We're a small team that enters heavyweight robot fights, and I want you to build us one robot for next season: radio controlled, a pusher with a powered wedge that gets under the other machine, lifts it and carries it off. Just one, built by hand, no series. The class limit is 99.8 kg (220 lb), ready to fight. It has to go through a 760 mm pit door, and our van takes 1.55 m. The wedge should lift a 100 kg opponent whose weight sits 180 mm ahead of the body, get its front edge 250 mm off the floor within a second, and let us drive away with the load. Top speed at least 5 m/s, and on a steel floor the tyres should slip before the motors stall.

Matches last three minutes, with everything working hard about half the time. Our chargers are 24 V, so stay with that. We get hit from every side by spinning weapons, and sometimes the other robot ends up standing on ours. If we're flipped, it must drive on upside down, with 15 mm clear under the body either way (the wedge may sit lower). In the pits we need to swap a wrecked tyre without taking the drive apart. Event rules: one key from outside kills everything with the armour on, the lifter has its own arming switch, a light shows when it's live, and it stops if the radio drops out.

Spend sensibly. It's a mid-priced build, with the money where the hits land. You have a normal jobbing shop: saws, lathes, mills, a router, grinding and welding, plus the usual outside firms for sheet work, castings, printing, moulding, heat treatment and coating.

**Design reasoning**

**What the fight asks for**

The hard case is carrying. With 100 kg held 180 mm ahead of the body, the robot wants to tip over its front axle. The drive motors and packs therefore go to the rear, and the front wheels must take nearly all the weight and drive.

Positions below are measured rearward from the lid's front edge. The front axle is at 156 mm, the rear axle at 836 mm and the wedge hinge at -10 mm.

- Tipping moment: 981 N x 0.336 m = 330 N m.
- Moment at the hinge: 981 N x 0.170 m = 167 N m.
- Lift work: 981 N x 0.129 m = 126 J.

**Choices weighed**

| Question | Chosen | Alternative | Why it loses |
|---|---|---|---|
| Lifting | electric motor, crank and link | gas ram | needs a tank, regulator and valves beside the packs, and is poor at holding a middle height |
| | | screw actuator | about 100 mm of stroke in half a second ends against a stop at speed; a crank simply passes dead centre |
| | | gearbox on the hinge | 46.6 degrees in 0.43 s is 18 rpm, or 333:1 from a 6,000 rpm motor, and it feels every hit |
| Drive | one motor a side, chained to both wheels | four motors | when carrying, the rear wheels are almost unloaded, so half the power would spin idle |
| Drive motors | at 779 mm | at mid-length, say 400 mm | 14 kg moved 379 mm costs 52 N m; only 13 N m is spare |
| Armour | floating on rubber | bolted to the frame | hits would go straight into the bearings and chain lines |

**Upside down: the height stack**

The frame is 156 mm high. Rubber mounts add 20 mm above and below, the lid 3 mm and the floor 5 mm, which makes 204 mm. With 254 mm tyres, 18 mm stays clear under the lowest screw heads, and 21 mm over the lid cap when inverted. A 230 mm tyre would leave only 6 mm.

**Pushing and steering**

Each side has a 4 kW, 3,000 rpm disc motor. A 12:36 duplex chain and a 12:28 chain to each wheel give 7:1. That is 429 rpm at the wheel, or 5.7 m/s.

Rated torque is 80 N m a side, so the push is 2 x 80 / 0.127 = 1,260 N. The robot weighs 970 N, so the tyres slip first up to a friction of 1.3. Carrying 100 kg at a friction of 0.8 needs 1,560 N; peak torque gives 2,200 N. The robot steers by the speed difference between its sides.

Each wheel runs on two 6205 bearings on a 25 mm stub axle. With all the weight on the front pair, one axle sees 976 N x 95.5 mm = 93 N m at its sleeve, or 64 MPa in the hollow section. Reversing at peak torque adds 190 N m across it from push and chain: 212 N m in all, or 146 MPa. The rest is reserve for hits.

**The lifter**

A 2.24 kW motor with a 27:1 gearbox and a 3:1 chain turns a 50 mm crank at 74 rpm. A link of 319.5 mm pulls the top of the wedge's rib, 153 mm from the hinge. The 192 degree sweep runs from dead centre to dead centre, so both end positions hold without current. An angle sensor on the crank lets the stick set any height between.

The lift work spread over that sweep averages 38 N m, with a crest near 60 N m; the motor gives 200 N m rated and 600 N m peak. At peak in mid-stroke:

- Link: 600 / 0.05 = 12 kN, or 107 MPa across the pin holes, where the fork's two ears keep 7 x 8 mm each.
- Lift chain: 600 / 0.0729 = 8.2 kN, against 17.8 kN breaking load.
- Crankshaft at the inner bearing: 12 kN x 61 mm = 732 N m. With the torque, that is about 240 MPa. The 30 mm hexagon at the crank, 43 mm from the pull, sees about 260 MPa.

The hinge blocks bolt to the frame through notches in the front wall, so lifting does not load the rubber. Slot and notches leave the shell 8 to 12 mm of travel.

**Armour**

The lid, front wall and bumper are titanium grade 2, which welds well and bends on a brake. The side walls are 10 mm polycarbonate. They weigh about as much as 3 mm titanium, spring back, and let the radio signal and the live light through. The rear wall is steel on purpose, because its weight helps against tipping.

**Pieces and processes for one robot**

No piece justifies tooling. Sheet is laser-cut or routed, and the rest is sawn, turned or milled.

| Pieces | Material | Process and what it asks |
|---|---|---|
| Rails, cross tubes | S355 tube | sawn square, drilled, welded |
| Frame plates, lugs, rear wall | S355, 3 to 6 mm | laser; notches locate the tubes |
| Lid, front wall, bumper | titanium grade 2, 3 to 6 mm | laser; the bumper has two bends |
| Side walls, floor | PC, 10 and 5 mm | routed, with rounded inside corners |
| Axles, shafts, hinge, link and crank pins | 42CrMo4 | turned; running and press seats ground |
| Hinge blocks, clevises, crank, teeth | 42CrMo4 | milled, with cutter radii inside; the crank's hexagon is broached |
| Wedge plate, rib, link, made sprockets | 7075-T6 | laser or turned, then milled, drilled or broached |
| Lift pinion | 42CrMo4 | turned, milled, broached |
| Hubs, rims, spacers | 6061-T6 | turned |
| Hinge and rib bushes | phosphor bronze | turned, pressed in |
| Controller tray; battery box | 6061-T6; 5052-H32 | laser; the box is bent |
| Bus bars | copper | laser, powder-coated |

Bought in are the motors, tyres, chains, stock sprockets, bearings, rubber mounts, rod end, controllers, packs, switches and radio.

**Power and wiring**

Two 24 V, 10 Ah lithium iron phosphate packs feed two bus bars. The motors take 2 x 185 + 117 = 487 A at rated load, against 560 A. Half of a three-minute match at that load uses 487 x 0.05 / 2 = 12 Ah of 20.

Pack leads are 35 mm2, drive leads 25 mm2 and lift leads 16 mm2. The drive leads pass through the 28 mm gap between the packs. Thin leads cross a wheel chain inside a steel conduit. No cable crosses the hinge.

**Building and pit work**

The frame is welded first and the axle sleeves are then reamed. Mounts, axles, controllers, lifter and drive follow, then wheels, front wall and wedge, packs, and the rest of the shell. The lid closes it.

For a tyre, 21 screws free a side wall with its edge angles, and three M8 bolts free the rim. Hub and chain stay put. At the rear the bumper comes off too, and on the left the arming switch's lead is unplugged.

**Verdict on each target**

| Target | Result |
|---|---|
| 99.8 kg | to be tested: 98.3 kg without the leads, which add about 1 kg, makes 99.3 kg. A 6 mm floor would add 0.5 m2 x 1 mm x 1.2 g/cm3 = 0.6 kg and miss by about 0.1 kg; the 5 mm one costs 2 N m against tipping. The longer pack leads that the key needs must stay within the 0.5 kg left, which the scales must confirm |
| 760 mm door, 1.55 m van | met: 683 and 1,382 mm |
| Carry 100 kg at 180 mm | to be tested: 343 against 330 N m at rest, with the centre of mass estimated at 512 mm; a jerky lift may tip it. The lift controller therefore ramps the crank's speed up with its angle through the whole lift, not only at the start: the 13 N m left allow only 13 / (100 x 0.336) = 0.39 m/s2, and a steady 74 rpm would give about 3.9 m/s2 from dead centre. The ramp begins at 74 x sqrt(0.39 / 3.9) = 23 rpm and follows 23 / cos(half the crank's angle): 33 rpm at 90 degrees, 74 rpm only from 144. An even rise would reach about 0.8 m/s2 and tip the robot. The same speeds hold on the way down, where braking the load tips it just as much. The ramp is set before the first 100 kg lift. Braking or reversing with the load low tips it above 13 / (98 x 0.127 + 100 x 0.027) = 0.86 m/s2 at best; the drive controllers need a ramp for that, which isn't in the model yet |
| Front edge 250 mm up | met: 282 mm |
| Within a second | to be tested: 0.43 s at rated speed, plus acceleration; with 100 kg on that ramp, 0.79 s to 144 degrees and 0.11 s for the last 48 make about 0.9 s for the 129 mm at best, plus the stop |
| 5 m/s; slip before stall | met: 5.7 m/s; 1,260 N against 970 N of weight |
| Three minutes at 24 V | to be tested: 12 of 20 Ah at rated load, but 18 Ah with both drives at their 300 A limit; the team must say if its chargers suit lithium iron phosphate |
| 15 mm clear either way up | to be tested: 18 and 21 mm on round tyres, so the right way up they may squash by only 3 mm |
| Tyre swap | met: the drive stays closed |
| One key, arming switch, light | arming switch and light met; key missed after a flip, as it passes through the lid cap and the live robot must be turned over first. The main switch must move so that its key enters through a side wall, which makes the pack leads longer and heavier; between the wheels, key or leads pass a chain, and their clearance from it must be checked |
| Stop on lost signal | to be tested: the receiver has a failsafe, which must cut the lifter's pulse, as any preset would send the wedge to an angle |
| Weapon hits, opponent on top | to be tested; one mount lug bears 981 N at 55 MPa |
| Mid-priced | not costed: parts and outside work must be priced before ordering |

**Weak spots still open**

- At the teeth only about 66 kg can be carried clear. A heavier opponent is raised at one end and dragged.
- If the wedge is pinned, the motor can bend its plate, at an estimated 300 N m. The plate is a bolted spare. The lift controller's 300 A limit must come down until the crank stays below that; lifting needs about 60 N m.
- The cross tubes under the lift plate reach an estimated 350 MPa at peak torque, close to yield; the lower limit must relieve them, and the sum be redone.
- Near dead centre a jammed wedge can load the link beyond 12 kN; the peak there has to be worked out, and the current cut to suit.
- The chains can be reached through the open wheel wells, so the robot is handled only with the main switch open. It has no mechanical brake. Guards for the wells and a lock for the raised wedge still have to be designed.

**Key: not yet in the model**

The model that follows still has its key in the lid. The main switch's new place, the routes of its pack leads and the key's way past the chain have to be worked out. The key holds up the robot's release: nobody powers it before it can be switched off from the side.

design.py (build123d, millimetres) builds the pieces and their assembly, and ends with product, the parts list, where each made piece names the folder of its shop programs. Its other words: bodies: what moves as one, the first standing still; joins: how the copies of a body hold; joints: a tree, each at 0 in the pose drawn; loops: pins that close a linkage; couples: gears, screws, belts and cables; rolls: how it runs on the floor; cables: drawn only; order: each copy with the way it comes from, and how far; show: about six seconds of the product at work; along: threaded on before the wire is fixed; yearly: how many are made in a year; spec: the ratings, loads, sizes and flows of such a product; drives: what moves each axis; tools: tool points with their payload; unit: two parts of one bought reducer or screw. Part 1 of 4:

FILE: design.py
"""Heavyweight combat robot: four-wheel chain drive, electric wedge lifter, armour shell on rubber mounts."""
from functools import cache
from math import acos, asin, atan2, cos, degrees, hypot, pi, radians, sin, sqrt, tan

from build123d import *

# x runs to the rear from the lid's front edge, y to the robot's right, z up from the floor.

LEFT, RIGHT = SIDES = (-1, 1)
PITCH = {3: 0.5, 4: 0.7, 5: 0.8, 6: 1, 8: 1.25, 10: 1.5, 14: 2}  # ISO 261 coarse threads
CORE = {3: 2.5, 4: 3.3, 5: 4.2, 6: 5, 8: 6.8, 10: 8.5, 14: 12}  # tap drills
CLEAR = {3: 3.4, 4: 4.5, 5: 5.5, 6: 6.6, 8: 9, 10: 11}  # ISO 273 clearance holes
SUNK_HEAD = {4: 8.96, 5: 11.2, 6: 13.44, 8: 17.92}  # ISO 10642 heads
WASHER = {6: (6.4, 12, 1.6), 8: (8.4, 16, 1.6)}  # ISO 7089
CLINCH = {5: (6.4, 8.7, 2), 6: (8.7, 11, 4)}  # clinch nuts: hole, body, height
KEY = {16: (5, 5, 3, 2.3), 20: (6, 6, 3.5, 2.8), 22: (6, 6, 3.5, 2.8)}  # DIN 6885: width, height, depth in shaft and hub
CLIP = {12: (10, 20, 1.2), 16: (12, 23, 1.3)}  # DIN 6799 clips by pin: groove, outside, thickness
EDGE = 0.5  # lead-in chamfers
BREAK = 0.3  # the open edges of wedge plate, lid and bumper are chamfered, and rib, lid cap and switch cover tumbled; not drawn
SLIP, PRESS = 0.02, 0.04  # play of a shaft in a bought bore; interference in a reamed one
CENTRE_D = 4  # 60 degree centres of the ground shafts

# Axes
TYRE_D, TYRE_W, TRACK = 254, 85, 545
AXLE_Z = TYRE_D / 2
FRONT_X, REAR_X = 156, 836
MID_X = (FRONT_X + REAR_X) / 2
COUNTER_X = REAR_X - 175  # countershafts
MOTOR_X = COUNTER_X + 118  # motors and packs lie at the rear, as the lifter's counterweight
HINGE_X, HINGE_Y, HINGE_Z, LIFT = -10, 178, 44, 46.6  # the lift ends at the crank's rear dead centre
RIB_PIN = (32, 191)
CRANK_X, CRANK_Z, THROW, CRANK_SWEEP = 395, 122, 50, 192  # the sweep runs from dead centre to dead centre
GEAR_X, GEAR_Z, GEAR_RATIO = CRANK_X + 130, 112, 27

# Shell
SHELL_Y, ROOM_H, LID_L = 325, 196, 892
ROOM_Z0, ROOM_Z1 = AXLE_Z - ROOM_H / 2, AXLE_Z + ROOM_H / 2
LID_T, FLOOR_T, SIDE_T, FRONT_T, REAR_T, FLANGE_T = 3, 5, 10, 5, 5, 6
WELL_Y, WELL_HALF = 220, 90
SIDE_HALF, TAPER_X, TAPER, TAIL_X = ROOM_H / 2 + LID_T, 860, 30, 1007
ANGLE, ANGLE_T, ANGLE_L, ANGLE_LINE, ANGLE_PITCH = 25, 3, 494, 14, 91
ANGLE_HOLES = [ANGLE_PITCH * (k - 2.5) for k in range(6)]
FRONT_FACE, SLOT_HALF, NOTCH_HALF, NOTCH_Z, NOTCH_R = 3, 16, 40, 70, 12  # slot and notches leave the shell 8 to 12 mm of travel
FLOOR_NOTCH = (52, 50)  # under each hinge
FRONT_BACK, REAR_BACK = FRONT_FACE + FRONT_T, LID_L - REAR_T
FLANGE_W, CORNER_W, WELD_BEVEL, FRONT_ROW_X, REAR_ROW_X = 25, 20, 2, 21, 879
FRONT_ROW = [SHELL_Y - ANGLE_LINE - 64 * k for k in range(5)]
REAR_ROW = [69 * k for k in range(-2, 3)]
CORNER_ROW = [29.5 * (k - 2.5) for k in range(6)]
TAB_L, TAB_PITCH, TAB_Y, REAR_HALF = 80, 60, (90, 265), 174
BUMPER_X, BUMPER_T, BUMPER_R, BUMPER_NOSE, BUMPER_LEG, LUG_T, LUG_X = 1004, 6, 12, 14.5, 44, 10, 958
TYRE_RELIEF, RELIEF_R = 7, 5  # taken off the bumper's legs behind the tyres
LUG_HOLES = [(976, -17), (987, 0), (976, 17)]
CAP_AT, CAP_D, CAP_T, CAP_PCD, CAP_KEY_HOLE = (506, 89), 92, 5, 76, 8
CAP_HOLE = 58
SWITCH_X, SWITCH_Z, SWITCH_GRID, KEY_HOLE, COVER_T = 357, 101, (66, 20), 7, 6
COVER_OUTLINE = [(-49, 20), (-49, -19), (21, -37), (43, -37), (43, 20)]

# Rubber mounts
MOUNT_D, MOUNT_H, MOUNT_STUD, MOUNT_DEPTH = 30, 20, 10, 10
FRONT_MOUNT_Y, FRONT_MOUNT_Z = 153, 131
RAIL_MOUNT_X, LUG_MOUNT_X, LUG_MOUNT_Y = (101, 162), (746, 845), 180
REAR_MOUNT_RISE = 38

# Welded frame
RAIL_W, CROSS_W, TUBE_H, TUBE_WALL, TUBE_R, RAIL_Y = 25, 30, 15, 1.5, 2, 145
THIN, THICK, STOUT, VENT, BUSH_OD = 3, 4, 6, 4, 14  # plates and tapped bushes of the frame
FRAME_HALF, PLATE_HALF = ROOM_H / 2 - MOUNT_H, 70
RAIL_MID, RAIL_OUT, RAIL_RISE, PLATE_Y = RAIL_Y + RAIL_W / 2, RAIL_Y + RAIL_W, FRAME_HALF - TUBE_H / 2, RAIL_Y - THIN
FRAME_X0, FRAME_X1 = 42, REAR_BACK - MOUNT_H - THIN
AXLE_PLATE, PORTAL_X, DUCT_X, CROSS_X = (50, 138), FRONT_X + 20, 300, 550  # two cross tubes and two webs close the frame at the front axle
CROSS_TUBES = [(FRAME_X0 + CROSS_W / 2, -1), (PORTAL_X, -1), (CROSS_X, -1), (PORTAL_X, 1), (DUCT_X, 1)]  # x, and between the lower or the upper rails
LIFT_Y, LIFT_CHORDS, POST_X, POST_D = 54, (18, 14), (612, 692), 12
SLEEVE_D, SLEEVE_Y1 = 35, 177
OUTER_Y, OUTER_T = 231, 5

# Wheels; bearings 6205
AXLE_D, BEARING_D, BEARING_W, BEARING_RING = 25, 52, 15, 33.6
COLLAR_D, AXLE_HEAD, AXLE_GRIP, AXLE_BORE, END_T = 32, (30, 4), 16, (12, 105), 4
HUB_Y0, HUB_Y1, HUB_LIP, HUB_D, HUB_WAIST, HUB_BORE = 183, 286, 3, 90, 60, 46
HUB_FLANGES, SPROCKET_PCD = (12, 16), 76
BEARING_Y = (HUB_Y0 + HUB_LIP, HUB_Y1 - BEARING_W)
SPACER_L = BEARING_Y[1] - BEARING_Y[0] - BEARING_W
HUB_PCD, RIM_PCD = 72, 106
RIM_D, RIM_LIP_D, RIM_W, RIM_T, RIM_WEB, RIM_PILOT, PILOT_H = 127, 146, 63, 4, (6, 5), 58, 2
RIM_Y0, RIM_SPLIT, RIM_Y1 = TRACK / 2 - RIM_W / 2 - RIM_T, HUB_Y1 + RIM_WEB[0], TRACK / 2 + RIM_W / 2 + RIM_T
TREAD_BLOCKS, TREAD_DEPTH = 36, 5
BEAD_D = RIM_D - 3.5  # the tyre is stretched onto the rim

# Chains, ISO 606: pitch, roller, plate height, tooth width, centres of the strands
SIMPLEX, DUPLEX = (12.7, 8.51, 11.8, 7, (0,)), (9.525, 6.35, 8.2, 5.2, (-5.12, 5.12))  # 08B-1 and 06B-2
PINION_TEETH, LARGE_TEETH, WHEEL_TEETH, IDLER_TEETH = 12, 36, 28, 16
TOOTH_W, PINION_L, DUPLEX_W = SIMPLEX[3], 21, 15.5
SIDE_RELIEF = (1.3, 5)  # DIN 8196: taken off each side of a tooth at its tip, and how far down it runs
CHAIN_Y = {REAR_X: 187, FRONT_X: 187 + PINION_L}  # inner faces of the wheel sprockets
HUB_SHOULDER = CHAIN_Y[FRONT_X] + TOOTH_W
DUPLEX_Y, DUPLEX_HUB = 171.5, 24.5  # outer face of the first stage
COUNTER_D, SHAFT_L, COUNTER_COLLAR = 20, 140, 26
UNIT_BOLT_PITCH, UNIT_BODY, UNIT_COLLAR = 71, 55, 29  # flange bearing KFL004
UNIT_H, UNIT_EAR, UNIT_SCREW = 23, 8, 19.5
COUNTER_Y0 = PLATE_Y - UNIT_H
IDLER_AT, IDLER_SLOT = (101, 23), (16, 47)  # from the countershaft, with a new chain taut; the slot takes up 10 mm of wear
IDLER_BORE, IDLER_W, IDLER_RING, IDLER_HEAD = 16, 18, 26, (22, 3)
IDLER_Y = CHAIN_Y[FRONT_X] + (TOOTH_W - IDLER_W) / 2
MOTOR_D, MOTOR_L, MOTOR_SHAFT, MOTOR_GRID, MOTOR_PILOT, MOTOR_STUDS = 170, 100, 16, (52, 104), 44, (45, 21)

# Lifter
WEDGE_X0, WEDGE_X1, WEDGE_NOSE, WEDGE_HEEL, WEDGE_TOP, WEDGE_T, BEVEL = -347, -6, 116, 238, 27, 10, 3
POCKET_X, POCKET_DEPTH, POCKET_R, POCKET_RIM, POCKET_WEB, SPINE_HALF = (-298, -168, -62), 6, 8.5, 15, 14, 22  # under the wedge
RIB_T, RIB_LOBE, RIB_TOP = 15, 18, 215
RIB_SCREWS = [-145 + 38 * k for k in range(4)]
TOOTH_Y, TOOTH_T = 68, 24
TOOTH_SCREWS = (15, 30)
PIN_D, PIN_PLAY, BUSH_D, EYE_R, EYE_W, EAR_R, CLEVIS_W, CLEVIS_GAP = 16, 0.1, 20, 15, 22, 12, 56, 23
CLEVIS_L, CLEVIS_H, CLEVIS_BOLT = 30, 24, (-22, 18)
FOOT_T, FOOT_TOP, FOOT_BOLTS = 16, 112, (76, 100)
PIN_HEAD, PIN_TAIL, CLIP_PLAY = 2, 5, (0.3, 0.05)
BALL_D, BALL_W, BALL_R, ROD_END, ROD_THREAD = 15, 12, 11, (40, 10, 63), (14, 34)  # rod end SA15ES, ISO 12240-4 series E, with its coarse M14x2 shank
LINK_SET, LINK_H, LINK_BOSS, LINK_WAIST, LINK_THREAD = 37, 20, 22, 12, 30
FORK_W, FORK_GAP, FORK_THROAT, FORK_TIP, LINK_PIN_D, RIB_BUSH_D = 30, RIB_T + 1, RIB_LOBE + 4, 12, 12, 16
CRANK_Y0, CRANK_T, CRANK_R, CRANK_PIN_D, CRANK_WASHER = 21, 22, (26, 17), 20, (40, 5)
CRANK_D, CRANK_FLATS, SPROCKET_FLATS, HEX_PLAY, CRANK_BORE, CRANK_FLOAT = 35, 30, 36, 0.06, (20, 95), 0.5
JOURNAL_D, JOURNAL_W, JOURNAL_RING, JOURNAL_R = 55, 20, 25, 23.5  # spherical plain bearings GE35ES
HOUSING_D, HOUSING_FLANGE, HOUSING_LIP, HOUSING_PCD = 66, (98, 6), (46, 3), 82
LIFT_CHAIN_Y, LIFT_HUB, LIFT_HOLES, GEAR_SHAFT, GEAR_HUB = 76, (58, 30), (96, 30), 22, (36, 56)
SENSOR_PLATE, SENSOR, SENSOR_NOSE, SENSOR_PITCH, SENSOR_EAR = (24, 5), (28, 12), 14, 38, 3
GEAR_D, GEAR_L, GEAR_PILOT, GEAR_PCD, LIFT_MOTOR_D, LIFT_MOTOR_L = 80, 100, 50, 66, 76, 112
CLAMP_T, CLAMP_EAR, CLAMP_SCREW, CLAMP_JAW = 12, (38, -34), 47, 12
LINK_CENTRES = hypot(RIB_PIN[0] - CRANK_X, RIB_PIN[1] - CRANK_Z) - THROW
CRANK_ANGLE = degrees(atan2(RIB_PIN[1] - CRANK_Z, RIB_PIN[0] - CRANK_X))  # front dead centre
CRANK_PIN = (CRANK_X + THROW * cos(radians(CRANK_ANGLE)), CRANK_Z + THROW * sin(radians(CRANK_ANGLE)))
LIFT_CHAIN_ANGLE = degrees(atan2(CRANK_Z - GEAR_Z, CRANK_X - GEAR_X))
LIFT_PHASE = (CRANK_ANGLE - LIFT_CHAIN_ANGLE) * LARGE_TEETH / PINION_TEETH

# Electrics
TRAY_BARS, TRAY_Y, TRAY_W, TRAY_T, ISOLATOR_H, ISOLATOR_Y = (203, 467), 76, 100, 3, 15, 36
TRAY_BAR_Z = AXLE_Z - FRAME_HALF + 3
TRAY_Z = TRAY_BAR_Z + THICK + ISOLATOR_H
CONTROLLERS = [(255, 86), (347, 86), (426, 60)]  # x and length: left drive, right drive, lift
CONTROLLER_W, CONTROLLER_H, BOSS_H, BUS_Y, OUT_Y = 96, 42, 3, 38, 12
OUT_X, SIGNAL_X, SIGNAL_Y, SIGNAL_H, FEEDBACK_X = {86: 14, 60: -16}, {86: -30, 60: -18}, -24.5, 8, -4  # by controller length
BUS_X = [x + length / 2 - 12 for x, length in CONTROLLERS]
STUD_Z = TRAY_Z + TRAY_T + CONTROLLER_H + BOSS_H
BAR_W, BAR_T, LUG_TAB, LUG_L, LUG_OFFSET, LUG_H = 18, 3, 3, 32, 16, 22
MAIN, DRIVE, LIFTER = 35, 25, 16  # mm2 of the power leads
BARREL, LEAD_D = {MAIN: 12.5, DRIVE: 10, LIFTER: 8.5}, {MAIN: 11, DRIVE: 10, LIFTER: 8}  # DIN 46235 barrels and silicone leads
PACK, PACK_X, TUNNEL, PACK_PLAY = (110, 96, 146), 632, 28, 0.5  # the motor leads pass between the packs
PACK_Y, PACK_Z = (TUNNEL + PACK[1]) / 2, AXLE_Z - PACK[2] / 2
POLE_Y, POLE_Z, PLUG, PLUG_NOSE = (-2, 22), 168, (18, 34), (12, 14)  # plus and minus socket in a pack's front
BOX_T, BOX_H, BOX_BOLT_X, BOX_FLANGE, BOX_FLAP, BOX_RELIEF = 3, 25, 39, 276, 44, 3
PAD_T, PACK_PAD, SPACER, SPACER_PITCH = 5, 6, (100, 20), 70  # the packs' pads are squeezed by 1 mm
RING_T, RING_R, RING_L, FUSED_L = 1, 2.5, 22, 50  # ring terminals of the thin leads
MAIN_AT, MAIN_BODY, MAIN_SCREWS = (CAP_AT[0], CAP_AT[1] + CAP_PCD / 2, 184), (96, 46, 28), [(-40, -14), (-10, -14)]  # its key goes through the lid cap
MAIN_STUDS = [((0, -21), -90), ((-50, -21), -60), ((-72, -21), 180), ((-72, 3), 180)]  # place of each stud and angle of its lug
SWITCH_BODY = (78, 30, 14)
BOARD, BOARD_AT, BOARD_GRID, STANDOFF_L = (80, 56, 1.6), (585, 95), (70, 46), 12
BOARD_PLUGS = {"J1": (-27, 11), "J3": (-14, 11), "J4": (-1, 11), "J5": (12, 11), "J2": (33, 0), "J6": (15, -3)}
PLUG_PITCH = {"VH": 3.96, "XH": 2.5, "PH": 2}  # JST series: the 24 V inlet, the pulse and receiver leads, the arming switch
RECEIVER, RECEIVER_AT = (40, 26, 14), (597, 150)
CONDUIT_D, CONDUIT_Y, DUCT_Y, SENSOR_WAY = 20, (139, 239), (-122, 40), (330, 150)
GROMMET_HOLE, GROMMET_BORE = 18, 14


# ---------------------------------------------------------------- shared features

def polar(radius, angle):
    return radius * cos(radians(angle)), radius * sin(radians(angle))


def turned(profile):
    """A body of revolution about z from (radius, z) corners; a third number is a chamfer there."""
    points = []
    for before, (r, z, *size), after in zip(profile[-1:] + profile[:-1], profile, profile[1:] + profile[:1]):
        for other in (before, after) if size else (None,):
            step = size[0] / hypot(other[0] - r, other[1] - z) if size else 0
            points.append((r + (other[0] - r) * step, z + (other[1] - z) * step) if size else (r, z))
    with BuildPart() as body:
        with BuildSketch(Plane.XZ):
            Polygon(*points, align=None)
        revolve(axis=Axis.Z)
    return body.part


def ring(bore, outside, length, edge=0):
    size = (edge,) if edge else ()
    return turned([(bore / 2, 0, *size), (outside / 2, 0, *size), (outside / 2, length, *size), (bore / 2, length, *size)])


def rod(diameter, z0, z1):
    return turned([(0, z0), (diameter / 2, z0), (diameter / 2, z1), (0, z1)])


def drill_depth(size, thread):
    return thread + 3 * PITCH[size]


def tapped(size, thread):
    """A blind tapped hole that goes down from z = 0 and ends in the drill's point."""
    core, depth = CORE[size] / 2, drill_depth(size, thread)
    return turned([(0, 0), (size / 2, 0), (size / 2, -thread), (core, -thread), (core, -depth), (0, -depth - core / tan(radians(59)))])


def countersunk(size, depth):
    """A countersunk clearance hole that goes down from z = 0."""
    hole, head = CLEAR[size] / 2, SUNK_HEAD[size] / 2
    return turned([(0, 0), (head, 0), (hole, hole - head), (hole, -depth), (0, -depth)])


def facing(point, way, x_dir=None):
    return Location(Plane(origin=point, x_dir=x_dir, z_dir=way))


def keyseat(shaft, middle, length):
    """The round-ended seat of a DIN 6885 key, on the +x side of a shaft along z."""
    width, height, depth, _ = KEY[shaft]
    with BuildPart() as seat:
        with BuildSketch(Plane.YZ.offset(shaft / 2 - depth)):
            with Locations((0, middle)):
                SlotOverall(length, width, rotation=90)
        extrude(amount=height)
    return seat.part


def between_centres(profile):
    """A shaft from z = 0, with a centre hole in each end."""
    length, depth = profile[-1][1], CENTRE_D / 2 / tan(radians(30))
    return turned([(0, depth), (CENTRE_D / 2, 0), *profile, (CENTRE_D / 2, length), (0, length - depth)])


def hexagon(flats, z0, z1):
    with BuildPart() as prism:
        with BuildSketch(Plane.XY.offset(z0)):
            RegularPolygon(flats / 2, 6, major_radius=False)
        extrude(amount=z1 - z0)
    return prism.part


def keyed_bore(shaft):
    width, _, _, depth = KEY[shaft]
    with BuildSketch() as bore:
        Circle(shaft / 2)
        Rectangle(shaft / 2 + depth, width, align=(Align.MIN, Align.CENTER))
    return bore.sketch


def window(*corners, radius=10):
    with BuildSketch() as opening:
        Polygon(*corners, align=None)
        fillet(opening.vertices(), radius)
    return opening.sketch


def oblong(x0, x1, half, radius=10):
    return window((x0, -half), (x1, -half), (x1, half), (x0, half), radius=radius)


def grid(pitch, at=(0, 0)):
    return [(at[0] + a * pitch[0] / 2, at[1] + b * pitch[1] / 2) for a in SIDES for b in SIDES]


def circle_of(diameter, count, start=0, at=(0, 0)):
    return [(at[0] + x, at[1] + y) for x, y in (polar(diameter / 2, start + 360 * k / count) for k in range(count))]


def level(points):
    """Upright plates are drawn about axle height."""
    return [(u, z - AXLE_Z) for u, z in points]


# ---------------------------------------------------------------- shell

EDGE_HOLES = [(MID_X + x, side * (SHELL_Y - ANGLE_LINE)) for side in SIDES for x in ANGLE_HOLES] + [(REAR_ROW_X, y) for y in REAR_ROW]
LID_HOLES = EDGE_HOLES + [(FRONT_ROW_X, side * y) for side in SIDES for y in FRONT_ROW]
FLOOR_HOLES = EDGE_HOLES + [(FRONT_ROW_X, side * y + way * TAB_PITCH / 2) for side in SIDES for y in TAB_Y for way in SIDES]
DECK_MOUNTS = [(x, side * y) for side in SIDES for row, y in ((RAIL_MOUNT_X, RAIL_MID), (LUG_MOUNT_X, LUG_MOUNT_Y)) for x in row]
REAR_MOUNTS = grid((2 * RAIL_MID, 2 * REAR_MOUNT_RISE))
SIDE_HOLES = [(MID_X + x, way * (ROOM_H / 2 - ANGLE_LINE)) for way in SIDES for x in ANGLE_HOLES] + LUG_HOLES
CORNER_HOLES = [(FRONT_BACK + CORNER_W / 2, z) for z in CORNER_ROW]
WALL_HOLES = SIDE_HOLES + CORNER_HOLES
CAP_HOLES = circle_of(CAP_PCD, 2, at=CAP_AT)
SWITCH_HOLES = grid(SWITCH_GRID, (SWITCH_X, SWITCH_Z))


def deck_outline():
    """Lid and floor: a notch for each tyre."""
    with BuildSketch() as deck:
        Rectangle(LID_L, 2 * SHELL_Y, align=(Align.MIN, Align.CENTER))
        with Locations(*[(x, side * SHELL_Y) for x in (FRONT_X, REAR_X) for side in SIDES]):
            RectangleRounded(2 * WELL_HALF, 2 * (SHELL_Y - WELL_Y), 5, mode=Mode.SUBTRACT)
    return deck.sketch


def make_lid():
    with BuildPart() as lid:
        with BuildSketch():
            add(deck_outline())
            with Locations(CAP_AT):
                Circle(CAP_HOLE / 2, mode=Mode.SUBTRACT)
        extrude(amount=LID_T)
        with Locations(*LID_HOLES):
            Hole(CLEAR[6] / 2)
        with Locations(*CAP_HOLES):
            Hole(CLINCH[5][0] / 2)
        with Locations(*circle_of(CAP_PCD, 2, 90, CAP_AT)):
            Hole(CAP_KEY_HOLE / 2)
        with Locations(*DECK_MOUNTS):
            Hole(CLEAR[8] / 2)
    return lid.part


def make_floor():
    """Set back to the front wall's face and notched under the hinges, so that the shell can move."""
    with BuildPart() as floor:
        with BuildSketch():
            add(deck_outline())
            Rectangle(2 * FRONT_FACE, 2 * SHELL_Y, mode=Mode.SUBTRACT)
            with Locations(*[(0, side * HINGE_Y) for side in SIDES]):
                RectangleRounded(2 * FLOOR_NOTCH[0], FLOOR_NOTCH[1], NOTCH_R, mode=Mode.SUBTRACT)
        extrude(amount=FLOOR_T)
        with Locations(*FLOOR_HOLES):
            Hole(CLEAR[6] / 2)
        with Locations(*DECK_MOUNTS):
            Hole(CLEAR[8] / 2)
    return floor.part


def make_right_wall():
    tip = SIDE_HALF - (TAIL_X - TAPER_X) * tan(radians(TAPER))
    with BuildPart() as wall:
        with BuildSketch() as outline:
            Polygon((0, -SIDE_HALF), (TAPER_X, -SIDE_HALF), (TAIL_X, -tip), (TAIL_X, tip), (TAPER_X, SIDE_HALF), (0, SIDE_HALF), align=None)
            fillet(outline.vertices().filter_by_position(Axis.X, TAPER_X, TAIL_X), 10)
        extrude(amount=SIDE_T)
        with Locations(*WALL_HOLES):
            Hole(CLEAR[6] / 2)
    return wall.part


def make_left_wall():
    with BuildPart() as wall:
        add(make_right_wall())
        with Locations(*level(SWITCH_HOLES)):
            Hole(CLEAR[4] / 2)
        with Locations((SWITCH_X, SWITCH_Z - AXLE_Z)):
            Hole(CLEAR[8] / 2)
    return wall.part


def angle_stock(length):
    with BuildPart() as stock:
        with BuildSketch(Plane.YZ):
            Polygon((0, 0), (ANGLE, 0), (ANGLE, ANGLE_T), (ANGLE_T, ANGLE_T), (ANGLE_T, ANGLE), (0, ANGLE), align=None)
        extrude(amount=length / 2, both=True)
    return stock.part


CLINCH_SEATS = [facing((x, ANGLE_LINE, ANGLE_T), (0, 0, 1)) for x in ANGLE_HOLES] + [facing((x, ANGLE_T, ANGLE_LINE), (0, 1, 0)) for x in ANGLE_HOLES]


def make_edge_angle():
    with BuildPart() as angle:
        add(angle_stock(ANGLE_L))
        with Locations(*CLINCH_SEATS):
            Hole(CLINCH[6][0] / 2)
    return angle.part


def make_front_wall():
    """One half; the rib passes between the two. The notch clears the hinge block and the clevis."""
    with BuildPart() as wall:
        with BuildSketch():
            with Locations((SLOT_HALF, 0)):
                Rectangle(SHELL_Y - SLOT_HALF, ROOM_H, align=(Align.MIN, Align.CENTER))
            with Locations((HINGE_Y, -ROOM_H / 2)):
                RectangleRounded(2 * NOTCH_HALF, 2 * (NOTCH_Z - ROOM_Z0), NOTCH_R, mode=Mode.SUBTRACT)
        extrude(amount=FRONT_T)
        with Locations((FRONT_MOUNT_Y, FRONT_MOUNT_Z - AXLE_Z)):
            Hole(CLEAR[8] / 2)
    return wall.part


def flange(width, y0, y1, holes):
    """A strip, tapped M6, that is welded behind a wall."""
    with BuildPart() as strip:
        with Locations((0, y0)):
            Box(width, y1 - y0, FLANGE_T, align=Align.MIN)
        with Locations(*holes):
            Hole(6 / 2)
    return strip.part


def make_front_flange():
    return flange(FLANGE_W, SLOT_HALF, SHELL_Y, [(FRONT_ROW_X - FRONT_BACK, y) for y in FRONT_ROW])


def make_corner_flange():
    """Bevelled for the weld, which is dressed flush under the side wall."""
    with BuildPart() as strip:
        add(flange(CORNER_W, -ROOM_H / 2, ROOM_H / 2 - FLANGE_T, [(x - FRONT_BACK, z) for x, z in CORNER_HOLES]))
        chamfer(strip.edges().filter_by(Axis.Y).group_by(Axis.X)[0], WELD_BEVEL)
    return strip.part


def make_floor_tab():
    return flange(FLANGE_W, -TAB_L / 2, TAB_L / 2, [(FRONT_ROW_X - FRONT_BACK, way * TAB_PITCH / 2) for way in SIDES])


def make_rear_flange():
    half = REAR_ROW[-1] + 12
    return flange(FLANGE_W, -half, half, [(REAR_ROW_X - REAR_BACK + FLANGE_W, y) for y in REAR_ROW])


def make_rear_wall():
    """Of steel: at the rear, the armour's weight works against the load on the wedge."""
    with BuildPart() as wall:
        with BuildSketch():
            RectangleRounded(2 * REAR_HALF, ROOM_H, 2)
        extrude(amount=REAR_T)
        with Locations(*REAR_MOUNTS):
            Hole(CLEAR[8] / 2)
    return wall.part


def tyre_reliefs(edge):
    """Notches in a leg's edge, from the wheel wells outward."""
    with BuildSketch() as reliefs:
        with Locations(*[(edge, side * SHELL_Y) for side in SIDES]):
            RectangleRounded(2 * TYRE_RELIEF, 2 * (SHELL_Y - WELL_Y), RELIEF_R)
    return reliefs.sketch


def make_bumper():
    """A flared channel that follows the taper of the side walls; its legs are cut back where the shell's travel would bring them onto the tyres."""
    out, up = polar(BUMPER_LEG, 90 - TAPER)
    back, lift = polar(BUMPER_T, 180 - TAPER)
    inner = BUMPER_NOSE - BUMPER_T * tan(radians(45 - TAPER / 2))
    half = [(BUMPER_NOSE, 0), (BUMPER_NOSE + out, up), (BUMPER_NOSE + out + back, up + lift), (inner, BUMPER_T)]
    with BuildPart() as bumper:
        with BuildSketch(Plane.XZ) as section:
            Polygon(*half, *[(-x, z) for x, z in reversed(half)], align=None)
            inside = section.vertices().group_by(Axis.Y)[1]
            fillet(section.vertices().group_by(Axis.Y)[0], BUMPER_R + BUMPER_T)
            fillet([v for v in section.vertices() if any(hypot(v.X - c.X, v.Y - c.Y) < 0.01 for c in inside)], BUMPER_R)
        extrude(amount=SHELL_Y - LUG_T, both=True)
        with BuildSketch(Plane((BUMPER_NOSE, 0, 0), x_dir=(out, 0, up), z_dir=(back, 0, lift))):
            add(tyre_reliefs(BUMPER_LEG))
        reliefs = extrude(amount=BUMPER_T, mode=Mode.PRIVATE)
        add([reliefs, reliefs.mirror(Plane.YZ)], mode=Mode.SUBTRACT)
    return bumper.part


def make_bumper_lug():
    root = BUMPER_NOSE + (BUMPER_X - LUG_X) * tan(radians(TAPER))
    with BuildPart() as lug:
        extrude(window((LUG_X, -root), (BUMPER_X, -BUMPER_NOSE), (BUMPER_X, BUMPER_NOSE), (LUG_X, root), radius=3), amount=LUG_T)
        with Locations(*LUG_HOLES):
            Hole(6 / 2)
    return lug.part


def make_lid_cap():
    """Covers the inspection hole over the main switch, whose key goes through the outer of the two open holes."""
    with BuildPart() as cap:
        with BuildSketch():
            Circle(CAP_D / 2)
        extrude(amount=CAP_T)
        with Locations(*[(x, y, CAP_T) for x, y in circle_of(CAP_PCD, 2)]):
            add(countersunk(5, CAP_T), mode=Mode.SUBTRACT)
        with Locations(*circle_of(CAP_PCD, 2, 90)):
            Hole(CAP_KEY_HOLE / 2)
    return cap.part


def make_switch_cover():
    with BuildPart() as cover:
        extrude(window(*COVER_OUTLINE, radius=2), amount=COVER_T)
        with Locations(*grid(SWITCH_GRID)):
            Hole(CLEAR[4] / 2)
        Hole(KEY_HOLE / 2)
    return cover.part


# ---------------------------------------------------------------- welded frame

RAILS, RAIL_X = grid((2 * RAIL_MID, 2 * RAIL_RISE)), (FRAME_X0 + FRAME_X1) / 2
RAIL_BUSHES = [*RAIL_MOUNT_X, *[PACK_X + way * BOX_BOLT_X for way in SIDES]]
HOUSING_BOLTS = circle_of(HOUSING_PCD, 4, 0, (CRANK_X, CRANK_Z))
COUNTER_UNIT_BOLTS = circle_of(UNIT_BOLT_PITCH, 2, 90, (COUNTER_X, AXLE_Z))
MOTOR_BOLTS = grid(MOTOR_GRID, (MOTOR_X, AXLE_Z))
GEAR_BOLTS = circle_of(GEAR_PCD, 4, 45, (GEAR_X, GEAR_Z))
CLAMP_BOLTS = [(GEAR_X + way * CLAMP_EAR[0], GEAR_Z + CLAMP_EAR[1]) for way in SIDES]
MAIN_BOLTS = [(MAIN_AT[0] + x, MAIN_AT[2] + z) for x, z in MAIN_SCREWS]
POSTS = [(x, AXLE_Z + way * RAIL_RISE) for x in POST_X for way in SIDES]
WELD_PLAY, TRAVEL = 0.4, 6  # round welded pieces; of the slots that tension the motor chains and the rear chains


def tube(width, length):
    with BuildPart() as stock:
        with BuildSketch(Plane.YZ):
            RectangleRounded(width, TUBE_H, TUBE_R)
            RectangleRounded(width - 2 * TUBE_WALL, TUBE_H - 2 * TUBE_WALL, TUBE_R - TUBE_WALL, mode=Mode.SUBTRACT)
        extrude(amount=length / 2, both=True)
    return stock.part


def make_rail():
    with BuildPart() as rail:
        add(tube(RAIL_W, FRAME_X1 - FRAME_X0))
        with Locations(*[(x - RAIL_X, 0) for x in RAIL_BUSHES]):
            Hole((BUSH_OD + WELD_PLAY) / 2)
    return rail.part


def make_cross_tube():
    """The holes in its underside vent the welds; in the rear upper tube they let the thin leads pass over the lifter."""
    with BuildPart() as cross:
        add(tube(CROSS_W, 2 * RAIL_Y))
        with Locations(*[(y, 0) for y in DUCT_Y]):
            add(rod(GROMMET_HOLE, -TUBE_H / 2, 0), mode=Mode.SUBTRACT)
    return cross.part


def make_frame_bush():
    return turned([(4, 0), (BUSH_OD / 2, 0, EDGE), (BUSH_OD / 2, TUBE_H, EDGE), (4, TUBE_H)])


def tube_notches():
    with BuildSketch() as notches:
        with Locations(*[(x, way * RAIL_RISE) for x, way in CROSS_TUBES]):
            Rectangle(CROSS_W + WELD_PLAY, TUBE_H)
    return notches.sketch


def counter_slots():
    with BuildSketch() as slots:
        with Locations((COUNTER_X, 0)):
            SlotCenterToCenter(TRAVEL, COUNTER_COLLAR)
        with Locations(*level(COUNTER_UNIT_BOLTS)):
            SlotCenterToCenter(TRAVEL, CLEAR[8])
    return slots.sketch


def make_hinge_plate():
    """Closes the front ends of two rails, and carries a hinge block and a rubber mount."""
    inner, ear, shoulder, foot = RAIL_Y - 5, HINGE_Y + 16, FOOT_TOP + 3 - AXLE_Z, HINGE_Z - 10 - AXLE_Z
    with BuildPart() as plate:
        extrude(window((inner, -FRAME_HALF - 2), (HINGE_Y - 14, foot), (ear, foot), (ear, shoulder), (RAIL_OUT + 2, shoulder + 30), (RAIL_OUT + 2, FRAME_HALF), (inner, FRAME_HALF), radius=3), amount=STOUT)
        with Locations(*level([(HINGE_Y, z) for z in FOOT_BOLTS])):
            Hole(CLEAR[10] / 2)
        with Locations((FRONT_MOUNT_Y, FRONT_MOUNT_Z - AXLE_Z)):
            Hole((BUSH_OD + WELD_PLAY) / 2)
    return plate.part


def make_rear_bulkhead():
    """The windows let the motors slide back in their slots."""
    with BuildPart() as plate:
        with BuildSketch():
            RectangleRounded(2 * RAIL_OUT + 6, 2 * FRAME_HALF, 3)
            for side in SIDES:
                add(oblong(*sorted((side * 14, side * PLATE_Y)), 36, radius=6), mode=Mode.SUBTRACT)
        extrude(amount=THIN)
        for size, points in ((BUSH_OD + WELD_PLAY, REAR_MOUNTS), (VENT, RAILS)):
            with Locations(*points):
                Hole(size / 2)
    return plate.part


def make_side_plate():
    """Carries axles, motor, countershaft and the far ends of the lifter; one pattern serves both sides."""
    with BuildPart() as plate:
        with BuildSketch():
            with Locations((FRAME_X0, 0)):
                Rectangle(FRAME_X1 - FRAME_X0, 2 * PLATE_HALF, align=(Align.MIN, Align.CENTER))
            add(tube_notches(), mode=Mode.SUBTRACT)
            for x0, x1, half in ((54, 130, 54), (190, 280, 54), (448, 474, 32), (578, 638, 56), (684, 736, 56)):
                add(oblong(x0, x1, half), mode=Mode.SUBTRACT)
            add(window((290, -58), (368, -58), (340, -18), (290, -18), radius=8), mode=Mode.SUBTRACT)
            add(window((344, 60), (344, 34), (395, 48), (452, 36), (452, 60), radius=4), mode=Mode.SUBTRACT)
            add(counter_slots(), mode=Mode.SUBTRACT)
            with Locations((MOTOR_X, 0)):
                SlotCenterToCenter(TRAVEL, MOTOR_PILOT + 1, mode=Mode.SUBTRACT)
            with Locations(*level(MOTOR_BOLTS)):
                SlotCenterToCenter(TRAVEL, CLEAR[8], mode=Mode.SUBTRACT)
        extrude(amount=THIN)
        for size, points in ((SLEEVE_D + WELD_PLAY, [(FRONT_X, AXLE_Z), (REAR_X, AXLE_Z)]), (HOUSING_D, [(CRANK_X, CRANK_Z)]), (GEAR_D + 4, [(GEAR_X, GEAR_Z)]),
                             (CONDUIT_D + WELD_PLAY, [(DUCT_X, AXLE_Z)]), (GROMMET_HOLE, [SENSOR_WAY]), (CLEAR[5], HOUSING_BOLTS), (CLEAR[6], CLAMP_BOLTS + MAIN_BOLTS)):
            with Locations(*level(points)):
                Hole(size / 2)
    return plate.part


def make_axle_plate():
    """Longer behind the sleeve, where it hands the wheel's moment to the rear bulkhead or, in front, to the web."""
    with BuildPart() as plate:
        with BuildSketch():
            with Locations((FRAME_X1 - REAR_X, 0)):
                RectangleRounded(*AXLE_PLATE, 3, align=(Align.MAX, Align.CENTER))
        extrude(amount=THICK)
        Hole((SLEEVE_D + WELD_PLAY) / 2)
    return plate.part


def make_axle_web():
    """Stands between two rails beside the front axle, and leads the wheel's moment into the cross tubes."""
    with BuildPart() as web:
        Box(RAIL_W, 2 * RAIL_RISE - TUBE_H, THIN, align=(Align.CENTER, Align.CENTER, Align.MIN))
    return web.part


def make_lift_plate():
    """A truss that carries the gearbox and the crank's inner bearing, and shares the link's pull among all five cross tubes."""
    low, high, end = 2 - FRAME_HALF, FRAME_HALF - 6, CROSS_X + CROSS_W / 2
    nose, sill, soffit = FRAME_X0 + CROSS_W - 5, low + LIFT_CHORDS[0], high - LIFT_CHORDS[1]
    with BuildPart() as plate:
        with BuildSketch():
            Polygon((nose, low), (end, low), (end, 8), (CROSS_X, 25), (CRANK_X, 50), (DUCT_X + 26, high), (PORTAL_X, high), (PORTAL_X, sill + 10), (PORTAL_X - 20, sill), (nose, sill), align=None)
            add(tube_notches(), mode=Mode.SUBTRACT)
            add(window((188, sill), (360, sill), (338, -20), (338, 16), (314, 44), (274, 44), radius=6), mode=Mode.SUBTRACT)
            add(window((184, -40), (268, soffit), (184, soffit), radius=4), mode=Mode.SUBTRACT)
            with Locations((466, -22)):
                SlotOverall(74, 36, rotation=90, mode=Mode.SUBTRACT)
        extrude(amount=THICK)
        for size, points in ((HOUSING_D, [(CRANK_X, CRANK_Z)]), (GEAR_PILOT + WELD_PLAY, [(GEAR_X, GEAR_Z)]), (CLEAR[5], HOUSING_BOLTS), (CLEAR[6], GEAR_BOLTS)):
            with Locations(*level(points)):
                Hole(size / 2)
    return plate.part


LUG_REACH = LUG_MOUNT_Y - RAIL_OUT


def make_mount_lug():
    with BuildPart() as lug:
        with BuildSketch():
            SlotCenterToCenter(2 * LUG_REACH, MOUNT_D, rotation=90)
            Rectangle(MOUNT_D, 2 * MOUNT_D, align=(Align.CENTER, Align.MAX), mode=Mode.SUBTRACT)
        extrude(amount=STOUT)
        with Locations((0, LUG_REACH)):
            Hole(8 / 2)
    return lug.part


def make_tray_bar():
    with BuildPart() as bar:
        with Locations((0, -LIFT_Y)):
            Box(16, RAIL_Y + LIFT_Y, THICK, align=(Align.CENTER, Align.MIN, Align.MIN))
        with Locations(*[(0, TRAY_Y + way * ISOLATOR_Y) for way in SIDES]):
            Hole(4 / 2)
    return bar.part


def make_axle_sleeve():
    """Counterbored, so that the axle's head lies under the face of the side plate."""
    bore, outside, head, length = AXLE_D / 2, SLEEVE_D / 2, AXLE_HEAD[0] / 2, SLEEVE_Y1 - PLATE_Y
    return turned([(head, 0, EDGE), (outside, 0, EDGE), (outside, length, EDGE), (bore, length, EDGE), (bore, AXLE_HEAD[1], EDGE), (head, AXLE_HEAD[1])])


def make_conduit():
    """Guards the thin leads where they pass through the loop of the left front chain."""
    return ring(GROMMET_HOLE, CONDUIT_D, CONDUIT_Y[1] - CONDUIT_Y[0])


POST_THREAD = 16


def make_post():
    length, core = OUTER_Y - RAIL_OUT, CORE[6] / 2
    return turned([(core, 0), (POST_D / 2, 0), (POST_D / 2, length, EDGE), (3, length), (3, length - POST_THREAD), (core, length - POST_THREAD)])


# ---------------------------------------------------------------- drive

def pitch_radius(chain, teeth):
    return chain[0] / 2 / sin(pi / teeth)


def tip_radius(chain, teeth):
    return pitch_radius(chain, teeth) + 0.3 * chain[1]


def chain_lean(chain, teeth, centres):
    return asin((pitch_radius(chain, teeth) - pitch_radius(chain, PINION_TEETH)) / centres)


def toothed(chain, teeth):
    """The outline of an ISO 606 sprocket, with a gap on +x."""
    pitch, seat, radius = chain[0], chain[1] / 2 + 0.1, pitch_radius(chain, teeth)
    tip, flank = tip_radius(chain, teeth), pitch - seat
    spread = degrees(acos((tip ** 2 + radius ** 2 - flank ** 2) / (2 * tip * radius)))
    step = 360 / teeth
    with BuildSketch() as outline:
        with BuildLine():
            for k in range(teeth):
                before, here, after = (Vector(polar(radius, (k + n) * step)) for n in (-1, 0, 1))
                root, next_root = here + (after - here) * (seat / pitch), after + (here - after) * (seat / pitch)
                crest, next_crest = polar(tip, (k + 1) * step - spread), polar(tip, k * step + spread)
                ThreePointArc(here + (before - here) * (seat / pitch), polar(radius - seat, k * step), root)
                RadiusArc(root, crest, -flank)
                Line(crest, next_crest)
                RadiusArc(next_crest, next_root, -flank)
        make_face()
    return outline.sketch


def sprocket_rim(teeth, radius):
    """The section of a turned rim out to that radius; its sides are relieved, and lead the chain's plates over the tips."""
    start = tip_radius(SIMPLEX, teeth) - SIDE_RELIEF[1]
    side = SIDE_RELIEF[0] * (radius - start) / SIDE_RELIEF[1]
    return [(start, 0), (radius, side), (radius, TOOTH_W - side), (start, TOOTH_W)]


def toothed_disc(teeth):
    with BuildPart() as disc:
        extrude(toothed(SIMPLEX, teeth), amount=TOOTH_W, dir=(0, 0, 1))
        add(turned([(0, 0), *sprocket_rim(teeth, tip_radius(SIMPLEX, teeth) + 1), (0, TOOTH_W)]), mode=Mode.INTERSECT)
    return disc.part


IDLER_X, IDLER_Z = COUNTER_X - IDLER_AT[0], AXLE_Z + IDLER_AT[1]
STANDOFFS, STANDOFF_D = grid(BOARD_GRID, BOARD_AT), 4.2


def make_outer_plate():
    """Holds the countershaft's outer bearing and the idler; on the left also the radio, whose leads are tied along the arm."""
    x0, x1, x2, half = IDLER_X - 18, POST_X[0] - 10, POST_X[1] + 10, RAIL_RISE + 10
    with BuildPart() as plate:
        with BuildSketch():
            add(window((DUCT_X, -6), (x0 - 30, -6), (x0, -64), (x1, -half), (x2, -half), (x2, half), (x1, half), (x0, 62), (x0 - 30, 6), (DUCT_X, 6), radius=5))
            with Locations((DUCT_X, 0)):
                Circle(CONDUIT_D / 2 + 6)
            add(window((560, -56), (610, -56), (610, -6), (560, -6)), mode=Mode.SUBTRACT)
            add(counter_slots(), mode=Mode.SUBTRACT)
            with Locations((IDLER_X, sum(IDLER_SLOT) / 2)):
                SlotCenterToCenter(IDLER_SLOT[1] - IDLER_SLOT[0], CLEAR[8], rotation=90, mode=Mode.SUBTRACT)
        extrude(amount=OUTER_T)
        for size, points in ((CONDUIT_D + 1, [(DUCT_X, AXLE_Z)]), (CLEAR[6], POSTS), (STANDOFF_D, STANDOFFS)):
            with Locations(*level(points)):
                Hole(size / 2)
    return plate.part


AXLE_SEAT, AXLE_L, END_THREAD = AXLE_D - 0.01, HUB_Y1 - EDGE - PLATE_Y - AXLE_HEAD[1], 20  # g6 under the bearings


def make_axle():
    """Goes in from inside, and a press seat under its head keeps it from turning; the end bolt draws head, sleeve, collar and inner rings together."""
    seat, grip, head, end, bore = AXLE_SEAT / 2, (AXLE_D + PRESS) / 2, AXLE_HEAD[0] / 2 - 0.2, EDGE - AXLE_HEAD[1], AXLE_BORE[0] / 2
    floor = end + AXLE_BORE[1]
    with BuildPart() as axle:
        add(turned([(0, floor + bore / tan(radians(59))), (bore, floor), (bore, end), (head, end, EDGE), (head, 0),
                    (grip, 0), (grip, AXLE_GRIP), (seat, AXLE_GRIP + EDGE), (seat, AXLE_L, EDGE), (0, AXLE_L)]))
        with Locations((0, 0, AXLE_L)):
            add(tapped(10, END_THREAD), mode=Mode.SUBTRACT)
    return axle.part


def make_axle_collar():
    return ring(AXLE_D + 0.1, COLLAR_D, BEARING_Y[0] - SLEEVE_Y1, EDGE)


HUB_L, HUB_SEAT, PILOT_PLAY = HUB_Y1 - HUB_Y0, BEARING_D - 0.02, 0.1  # N7 round the bearings


def make_hub():
    shoulder, flange_r, waist = HUB_SHOULDER - HUB_Y0, (HUB_D - PILOT_PLAY) / 2, (HUB_WAIST - PILOT_PLAY) / 2
    neck0, neck1 = shoulder + HUB_FLANGES[0], HUB_L - HUB_FLANGES[1]
    with BuildPart() as hub:
        add(turned([(HUB_BORE / 2, 0), (waist, 0, EDGE), (waist, shoulder), (flange_r, shoulder, EDGE), (flange_r, neck0), (waist, neck0), (waist, neck1), (flange_r, neck1),
                    (flange_r, HUB_L, EDGE), (HUB_SEAT / 2, HUB_L, EDGE), (HUB_SEAT / 2, HUB_LIP), (HUB_BORE / 2, HUB_LIP)]))
        with Locations(*circle_of(SPROCKET_PCD, 6, 30)):
            add(rod(6, shoulder, neck0), mode=Mode.SUBTRACT)
        with Locations(*circle_of(HUB_PCD, 3)):
            add(rod(8, neck1, HUB_L), mode=Mode.SUBTRACT)
    return hub.part


def make_inner_rim():
    length, web, bore = RIM_SPLIT - RIM_Y0, HUB_Y1 - RIM_Y0, RIM_D / 2 - RIM_T
    with BuildPart() as rim:
        add(turned([(bore, 0, EDGE), (RIM_LIP_D / 2, 0, EDGE), (RIM_LIP_D / 2, RIM_T, EDGE), (RIM_D / 2, RIM_T), (RIM_D / 2, length, EDGE), (RIM_PILOT / 2, length, EDGE),
                    (RIM_PILOT / 2, length - PILOT_H), (HUB_BORE / 2, length - PILOT_H), (HUB_BORE / 2, web), (HUB_D / 2, web), (HUB_D / 2, web - PILOT_H, EDGE), (bore, web - PILOT_H)]))
        with Locations(*circle_of(HUB_PCD, 3)):
            Hole(CLEAR[8] / 2)
        with Locations(*circle_of(RIM_PCD, 3)):
            Hole(5 / 2)
    return rim.part


def make_outer_rim():
    length, bore, spigot = RIM_Y1 - RIM_SPLIT, RIM_D / 2 - RIM_T, (RIM_PILOT - PILOT_PLAY) / 2
    with BuildPart() as rim:
        add(turned([(HUB_BORE / 2, EDGE - PILOT_H), (spigot, EDGE - PILOT_H, EDGE), (spigot, 0), (RIM_D / 2, 0, EDGE), (RIM_D / 2, length - RIM_T), (RIM_LIP_D / 2, length - RIM_T, EDGE),
                    (RIM_LIP_D / 2, length, EDGE), (bore, length, EDGE), (bore, RIM_WEB[1]), (HUB_BORE / 2, RIM_WEB[1])]))
        with Locations(*circle_of(HUB_PCD, 3)):
            Hole(CLEAR[8] / 2)
        with Locations(*circle_of(RIM_PCD, 3)):
            Hole(CLEAR[5] / 2)
    return rim.part


def make_inner_spacer():
    return ring(AXLE_D + 0.5, COLLAR_D - 1, SPACER_L, EDGE)


def make_outer_spacer():
    return ring(HUB_BORE + 1, BEARING_D - 0.3, SPACER_L, EDGE)


def make_end_washer():
    return ring(CLEAR[10], COLLAR_D, END_T, EDGE)


def make_sprocket_spacer():
    with BuildPart() as spacer:
        add(ring(HUB_WAIST, HUB_D, PINION_L, EDGE))
        with Locations(*circle_of(SPROCKET_PCD, 6, 30)):
            Hole(CLEAR[6] / 2)
    return spacer.part


def make_wheel_sprocket():
    with BuildPart() as sprocket:
        add(toothed_disc(WHEEL_TEETH))
        Hole(HUB_WAIST / 2)
        with Locations(*circle_of(SPROCKET_PCD, 6, 30)):
            Hole(CLEAR[6] / 2)
    return sprocket.part


SHORT_KEY, LONG_KEY = 18, 36
COUNTER_KEYS = [(DUPLEX_Y - DUPLEX_HUB / 2 - COUNTER_Y0, SHORT_KEY), (CHAIN_Y[FRONT_X] - COUNTER_Y0, LONG_KEY)]  # middle and length


def make_countershaft():
    seat, collar0, collar1 = (COUNTER_D - SLIP) / 2, DUPLEX_Y - COUNTER_Y0, CHAIN_Y[REAR_X] - COUNTER_Y0
    with BuildPart() as shaft:
        add(between_centres([(seat, 0, 1), (seat, collar0), (COUNTER_COLLAR / 2, collar0), (COUNTER_COLLAR / 2, collar1), (seat, collar1), (seat, SHAFT_L, 1)]))
        for middle, length in COUNTER_KEYS:
            add(keyseat(COUNTER_D, middle, length), mode=Mode.SUBTRACT)
    return shaft.part


def make_idler_spacer():
    return ring(IDLER_BORE + 0.1, IDLER_RING - 1, OUTER_Y - IDLER_Y - IDLER_W, EDGE)

def make_idler_pin():
    """Its head draws the idler's inner ring and the spacer against the outer plate."""
    head, shank, length = IDLER_HEAD[0] / 2, (IDLER_BORE - SLIP) / 2, OUTER_Y - IDLER_Y - EDGE
    with BuildPart() as pin:
        add(turned([(0, -IDLER_HEAD[1]), (head, -IDLER_HEAD[1], EDGE), (head, 0), (shank, 0), (shank, length, EDGE), (0, length)]))
        with Locations((0, 0, length)):
            add(tapped(8, POST_THREAD), mode=Mode.SUBTRACT)
    return pin.part


# ---------------------------------------------------------------- lifter

CLEVIS_BOLTS = [(HINGE_X + CLEVIS_BOLT[0], side * HINGE_Y + way * CLEVIS_BOLT[1]) for side in SIDES for way in SIDES]
TOOTH_BOLTS = [(WEDGE_X0 + x, side * TOOTH_Y) for side in SIDES for x in TOOTH_SCREWS]
RIB_BOLTS, RIB_THREAD = [(x, 0) for x in RIB_SCREWS], 17
DOWN = (0, 0, -1)


def wedge_pockets():
    """Four a side. Webs run from each tooth to the rib's nose, and from there to each hinge."""
    (x0, x1, x2), web, flare = POCKET_X, POCKET_WEB / 2, (WEDGE_HEEL - WEDGE_NOSE) / (WEDGE_X1 - WEDGE_X0)

    def rim(x):
        return x, WEDGE_NOSE + flare * (x - WEDGE_X0) - POCKET_RIM

    cells = ([(x0, SPINE_HALF), (x1 - web, SPINE_HALF), (x1 - web, TOOTH_Y - web), (x0, TOOTH_Y - web)],
             [(x0, TOOTH_Y + web), (x1 - web, TOOTH_Y + web), rim(x1 - web), rim(x0)],
             [(x1 + web, SPINE_HALF), (x2, SPINE_HALF), (x2, HINGE_Y)],
             [(x1 + web, rim(x2)[1] - HINGE_Y + SPINE_HALF), rim(x2), rim(x1 + web)])
    with BuildSketch() as pockets:
        add([window(*cell, radius=POCKET_R) for cell in cells])
        mirror(about=Plane.XZ)
    return pockets.sketch


def make_wedge_plate():
    with BuildPart() as plate:
        with BuildSketch():
            Polygon((WEDGE_X0, -WEDGE_NOSE), (WEDGE_X1, -WEDGE_HEEL), (WEDGE_X1, WEDGE_HEEL), (WEDGE_X0, WEDGE_NOSE), align=None)
        extrude(amount=WEDGE_T)
        with BuildSketch(Plane.XZ):
            Polygon((WEDGE_X0, WEDGE_T - BEVEL), (WEDGE_X0 + BEVEL, WEDGE_T), (WEDGE_X0, WEDGE_T), align=None)
        extrude(amount=WEDGE_HEEL, both=True, mode=Mode.SUBTRACT)
        extrude(wedge_pockets(), amount=POCKET_DEPTH, dir=(0, 0, 1), mode=Mode.SUBTRACT)
        for size, points in ((8, CLEVIS_BOLTS + RIB_BOLTS), (6, TOOTH_BOLTS)):
            with Locations(*[facing((x, y, 0), DOWN) for x, y in points]):
                add(countersunk(size, WEDGE_T), mode=Mode.SUBTRACT)
    return plate.part


def make_rib():
    """The bell crank of the lifter; its lobe lies behind the front wall."""
    lobe = [Vector(RIB_PIN) + Vector(polar(RIB_LOBE, angle)) for angle in (-24, 35, 90)]
    with BuildPart() as rib:
        with BuildSketch():
            with BuildLine():
                Polyline((-98, 72), (-105, 59), (-168, 51), (-168, WEDGE_TOP), (-13, WEDGE_TOP), (FRONT_FACE, 92), lobe[0])
                ThreePointArc(*lobe)
                Polyline(lobe[2], (-8, RIB_TOP), (-45, 125))
                ThreePointArc((-45, 125), (-66, 93), (-98, 72))
            make_face()
        extrude(amount=RIB_T, dir=(0, 0, 1))
        with Locations(RIB_PIN):
            Hole(RIB_BUSH_D / 2)
        with Locations(*[facing((x, WEDGE_TOP, RIB_T / 2), (0, -1, 0)) for x in RIB_SCREWS]):
            add(tapped(8, RIB_THREAD), mode=Mode.SUBTRACT)
    return rib.part


TOOTH_REACH, TOOTH_DROP, TOOTH_BACK, TOOTH_RISE = 28, 23, 38, 8


def make_tooth():
    """Drawn about the wedge plate's upper front edge; its inside corner lies within the plate's bevel."""
    with BuildPart() as tooth:
        with BuildSketch() as side:
            Polygon((-TOOTH_REACH, -TOOTH_DROP), (6, -TOOTH_DROP), (0, -WEDGE_T - 2), (0, 0), (TOOTH_BACK, 0), (TOOTH_BACK, TOOTH_RISE), (-3, TOOTH_RISE), (-TOOTH_REACH, 1 - TOOTH_DROP), align=None)
            fillet(side.vertices().filter_by_position(Axis.X, -0.1, 0.1), BEVEL)
        extrude(amount=TOOTH_T)
        with Locations(*[facing((x, 0, TOOTH_T / 2), (0, 1, 0)) for x in TOOTH_SCREWS]):
            add(rod(6, 0, TOOTH_RISE), mode=Mode.SUBTRACT)
    return tooth.part


FOOT_X = FRAME_X0 - STOUT - HINGE_X


def make_hinge_block():
    """Drawn about the hinge axis. The foot behind the wall bolts to the frame."""
    foot, top, under = FOOT_X - FOOT_T, FOOT_TOP - HINGE_Z, polar(EYE_R, -60)
    with BuildPart() as block:
        with BuildSketch() as side:
            with BuildLine():
                ThreePointArc((0, EYE_R), (-EYE_R, 0), under)
                Polyline(under, (12, -10.5), (FOOT_X, -10.5), (FOOT_X, top), (foot, top), (foot, EYE_R), (0, EYE_R))
            make_face()
            fillet([v for v in side.vertices() if (round(v.X), round(v.Y * 2)) in ((foot, 2 * EYE_R), (12, -21))], 6.5)
        extrude(amount=EYE_W, dir=(0, 0, 1))
        Hole(BUSH_D / 2)
        with Locations(*[facing((foot, z - HINGE_Z, EYE_W / 2), (1, 0, 0)) for z in FOOT_BOLTS]):
            add(rod(10, 0, FOOT_T), mode=Mode.SUBTRACT)
    return block.part


CLEVIS_BASE, CLEVIS_THROAT = WEDGE_TOP - HINGE_Z, EYE_R + 2


def make_clevis():
    """Drawn about the hinge axis."""
    top = CLEVIS_BASE + CLEVIS_H
    crown, heel = (-sqrt(EAR_R ** 2 - top ** 2), top), polar(EAR_R, -30)
    with BuildPart() as clevis:
        with BuildSketch() as side:
            with BuildLine():
                ThreePointArc(heel, (0, EAR_R), crown)
                Polyline(crown, (-CLEVIS_L, top), (-CLEVIS_L, CLEVIS_BASE), (WEDGE_X1 - HINGE_X, CLEVIS_BASE), heel)
            make_face()
            fillet(side.vertices().sort_by_distance((*crown, 0))[0], 10.5)
        extrude(amount=CLEVIS_W, dir=(0, 0, 1))
        with Locations((-CLEVIS_THROAT, 0, CLEVIS_W / 2)):
            Box(2 * CLEVIS_L, 2 * CLEVIS_L, CLEVIS_GAP, align=(Align.MIN, Align.CENTER, Align.CENTER), mode=Mode.SUBTRACT)
        Hole(PIN_D / 2)
        with Locations(*[facing((CLEVIS_BOLT[0], 0, CLEVIS_W / 2 + way * CLEVIS_BOLT[1]), (0, 1, 0)) for way in SIDES]):
            Hole(CLEAR[8] / 2)
    return clevis.part


def clip_groove(diameter, grip):
    start = grip + CLIP_PLAY[0]
    return start, start + CLIP[diameter][2] + CLIP_PLAY[1]


def clevis_pin(diameter, grip):
    shank, head, groove, (start, end) = (diameter - PIN_PLAY) / 2, diameter / 2 + PIN_HEAD, CLIP[diameter][0] / 2, clip_groove(diameter, grip)
    return turned([(0, -PIN_HEAD), (head, -PIN_HEAD, EDGE), (head, 0), (shank, 0), (shank, start), (groove, start), (groove, end), (shank, end), (shank, grip + PIN_TAIL, 1), (0, grip + PIN_TAIL)])


def make_hinge_pin():
    return clevis_pin(PIN_D, CLEVIS_W)


def make_link_pin():
    return clevis_pin(LINK_PIN_D, FORK_W)


def make_hinge_bush():
    return ring(PIN_D, BUSH_D + PRESS, EYE_W, EDGE)


def make_rib_bush():
    return ring(LINK_PIN_D, RIB_BUSH_D + PRESS, RIB_T, EDGE)


JOURNAL_Z = HOUSING_FLANGE[1] - HOUSING_LIP[1] - JOURNAL_W / 2  # a bearing's middle, from the face of its plate
CRANK_END, CRANK_THREAD, CRANK_SEAT = CRANK_Y0 + EDGE, 17, CRANK_D - SLIP
CRANK_STEPS = [y - CRANK_END for y in (CRANK_Y0 + CRANK_T, LIFT_Y - JOURNAL_Z + (JOURNAL_RING + CRANK_FLOAT) / 2, RAIL_Y + JOURNAL_Z - (JOURNAL_RING + CRANK_FLOAT) / 2, RAIL_Y + 4)]


def crankshaft_blank():
    (_, collar0, collar1, length), seat, bore = CRANK_STEPS, CRANK_SEAT / 2, CRANK_BORE[0] / 2
    floor = length - CRANK_BORE[1]
    with BuildPart() as blank:
        add(turned([(0, 0), (seat, 0, EDGE), (seat, length, EDGE), (0, length)]))
        add(hexagon(SPROCKET_FLATS, collar0, collar1))
        add(turned([(0, floor - bore / tan(radians(59))), (bore, floor), (bore, length), (0, length)]), mode=Mode.SUBTRACT)
        with Locations(facing((0, 0, 0), DOWN)):
            add(tapped(8, CRANK_THREAD), mode=Mode.SUBTRACT)
    return blank.part


def make_crankshaft():
    """Hexagons carry the torque to crank and sprocket; the large one lies between the bearings, and locates the shaft."""
    with BuildPart() as shaft:
        add(crankshaft_blank())
        with BuildSketch():
            Circle(CRANK_D)
            RegularPolygon(CRANK_FLATS / 2, 6, major_radius=False, mode=Mode.SUBTRACT)
        extrude(amount=CRANK_STEPS[0], mode=Mode.SUBTRACT)
    return shaft.part
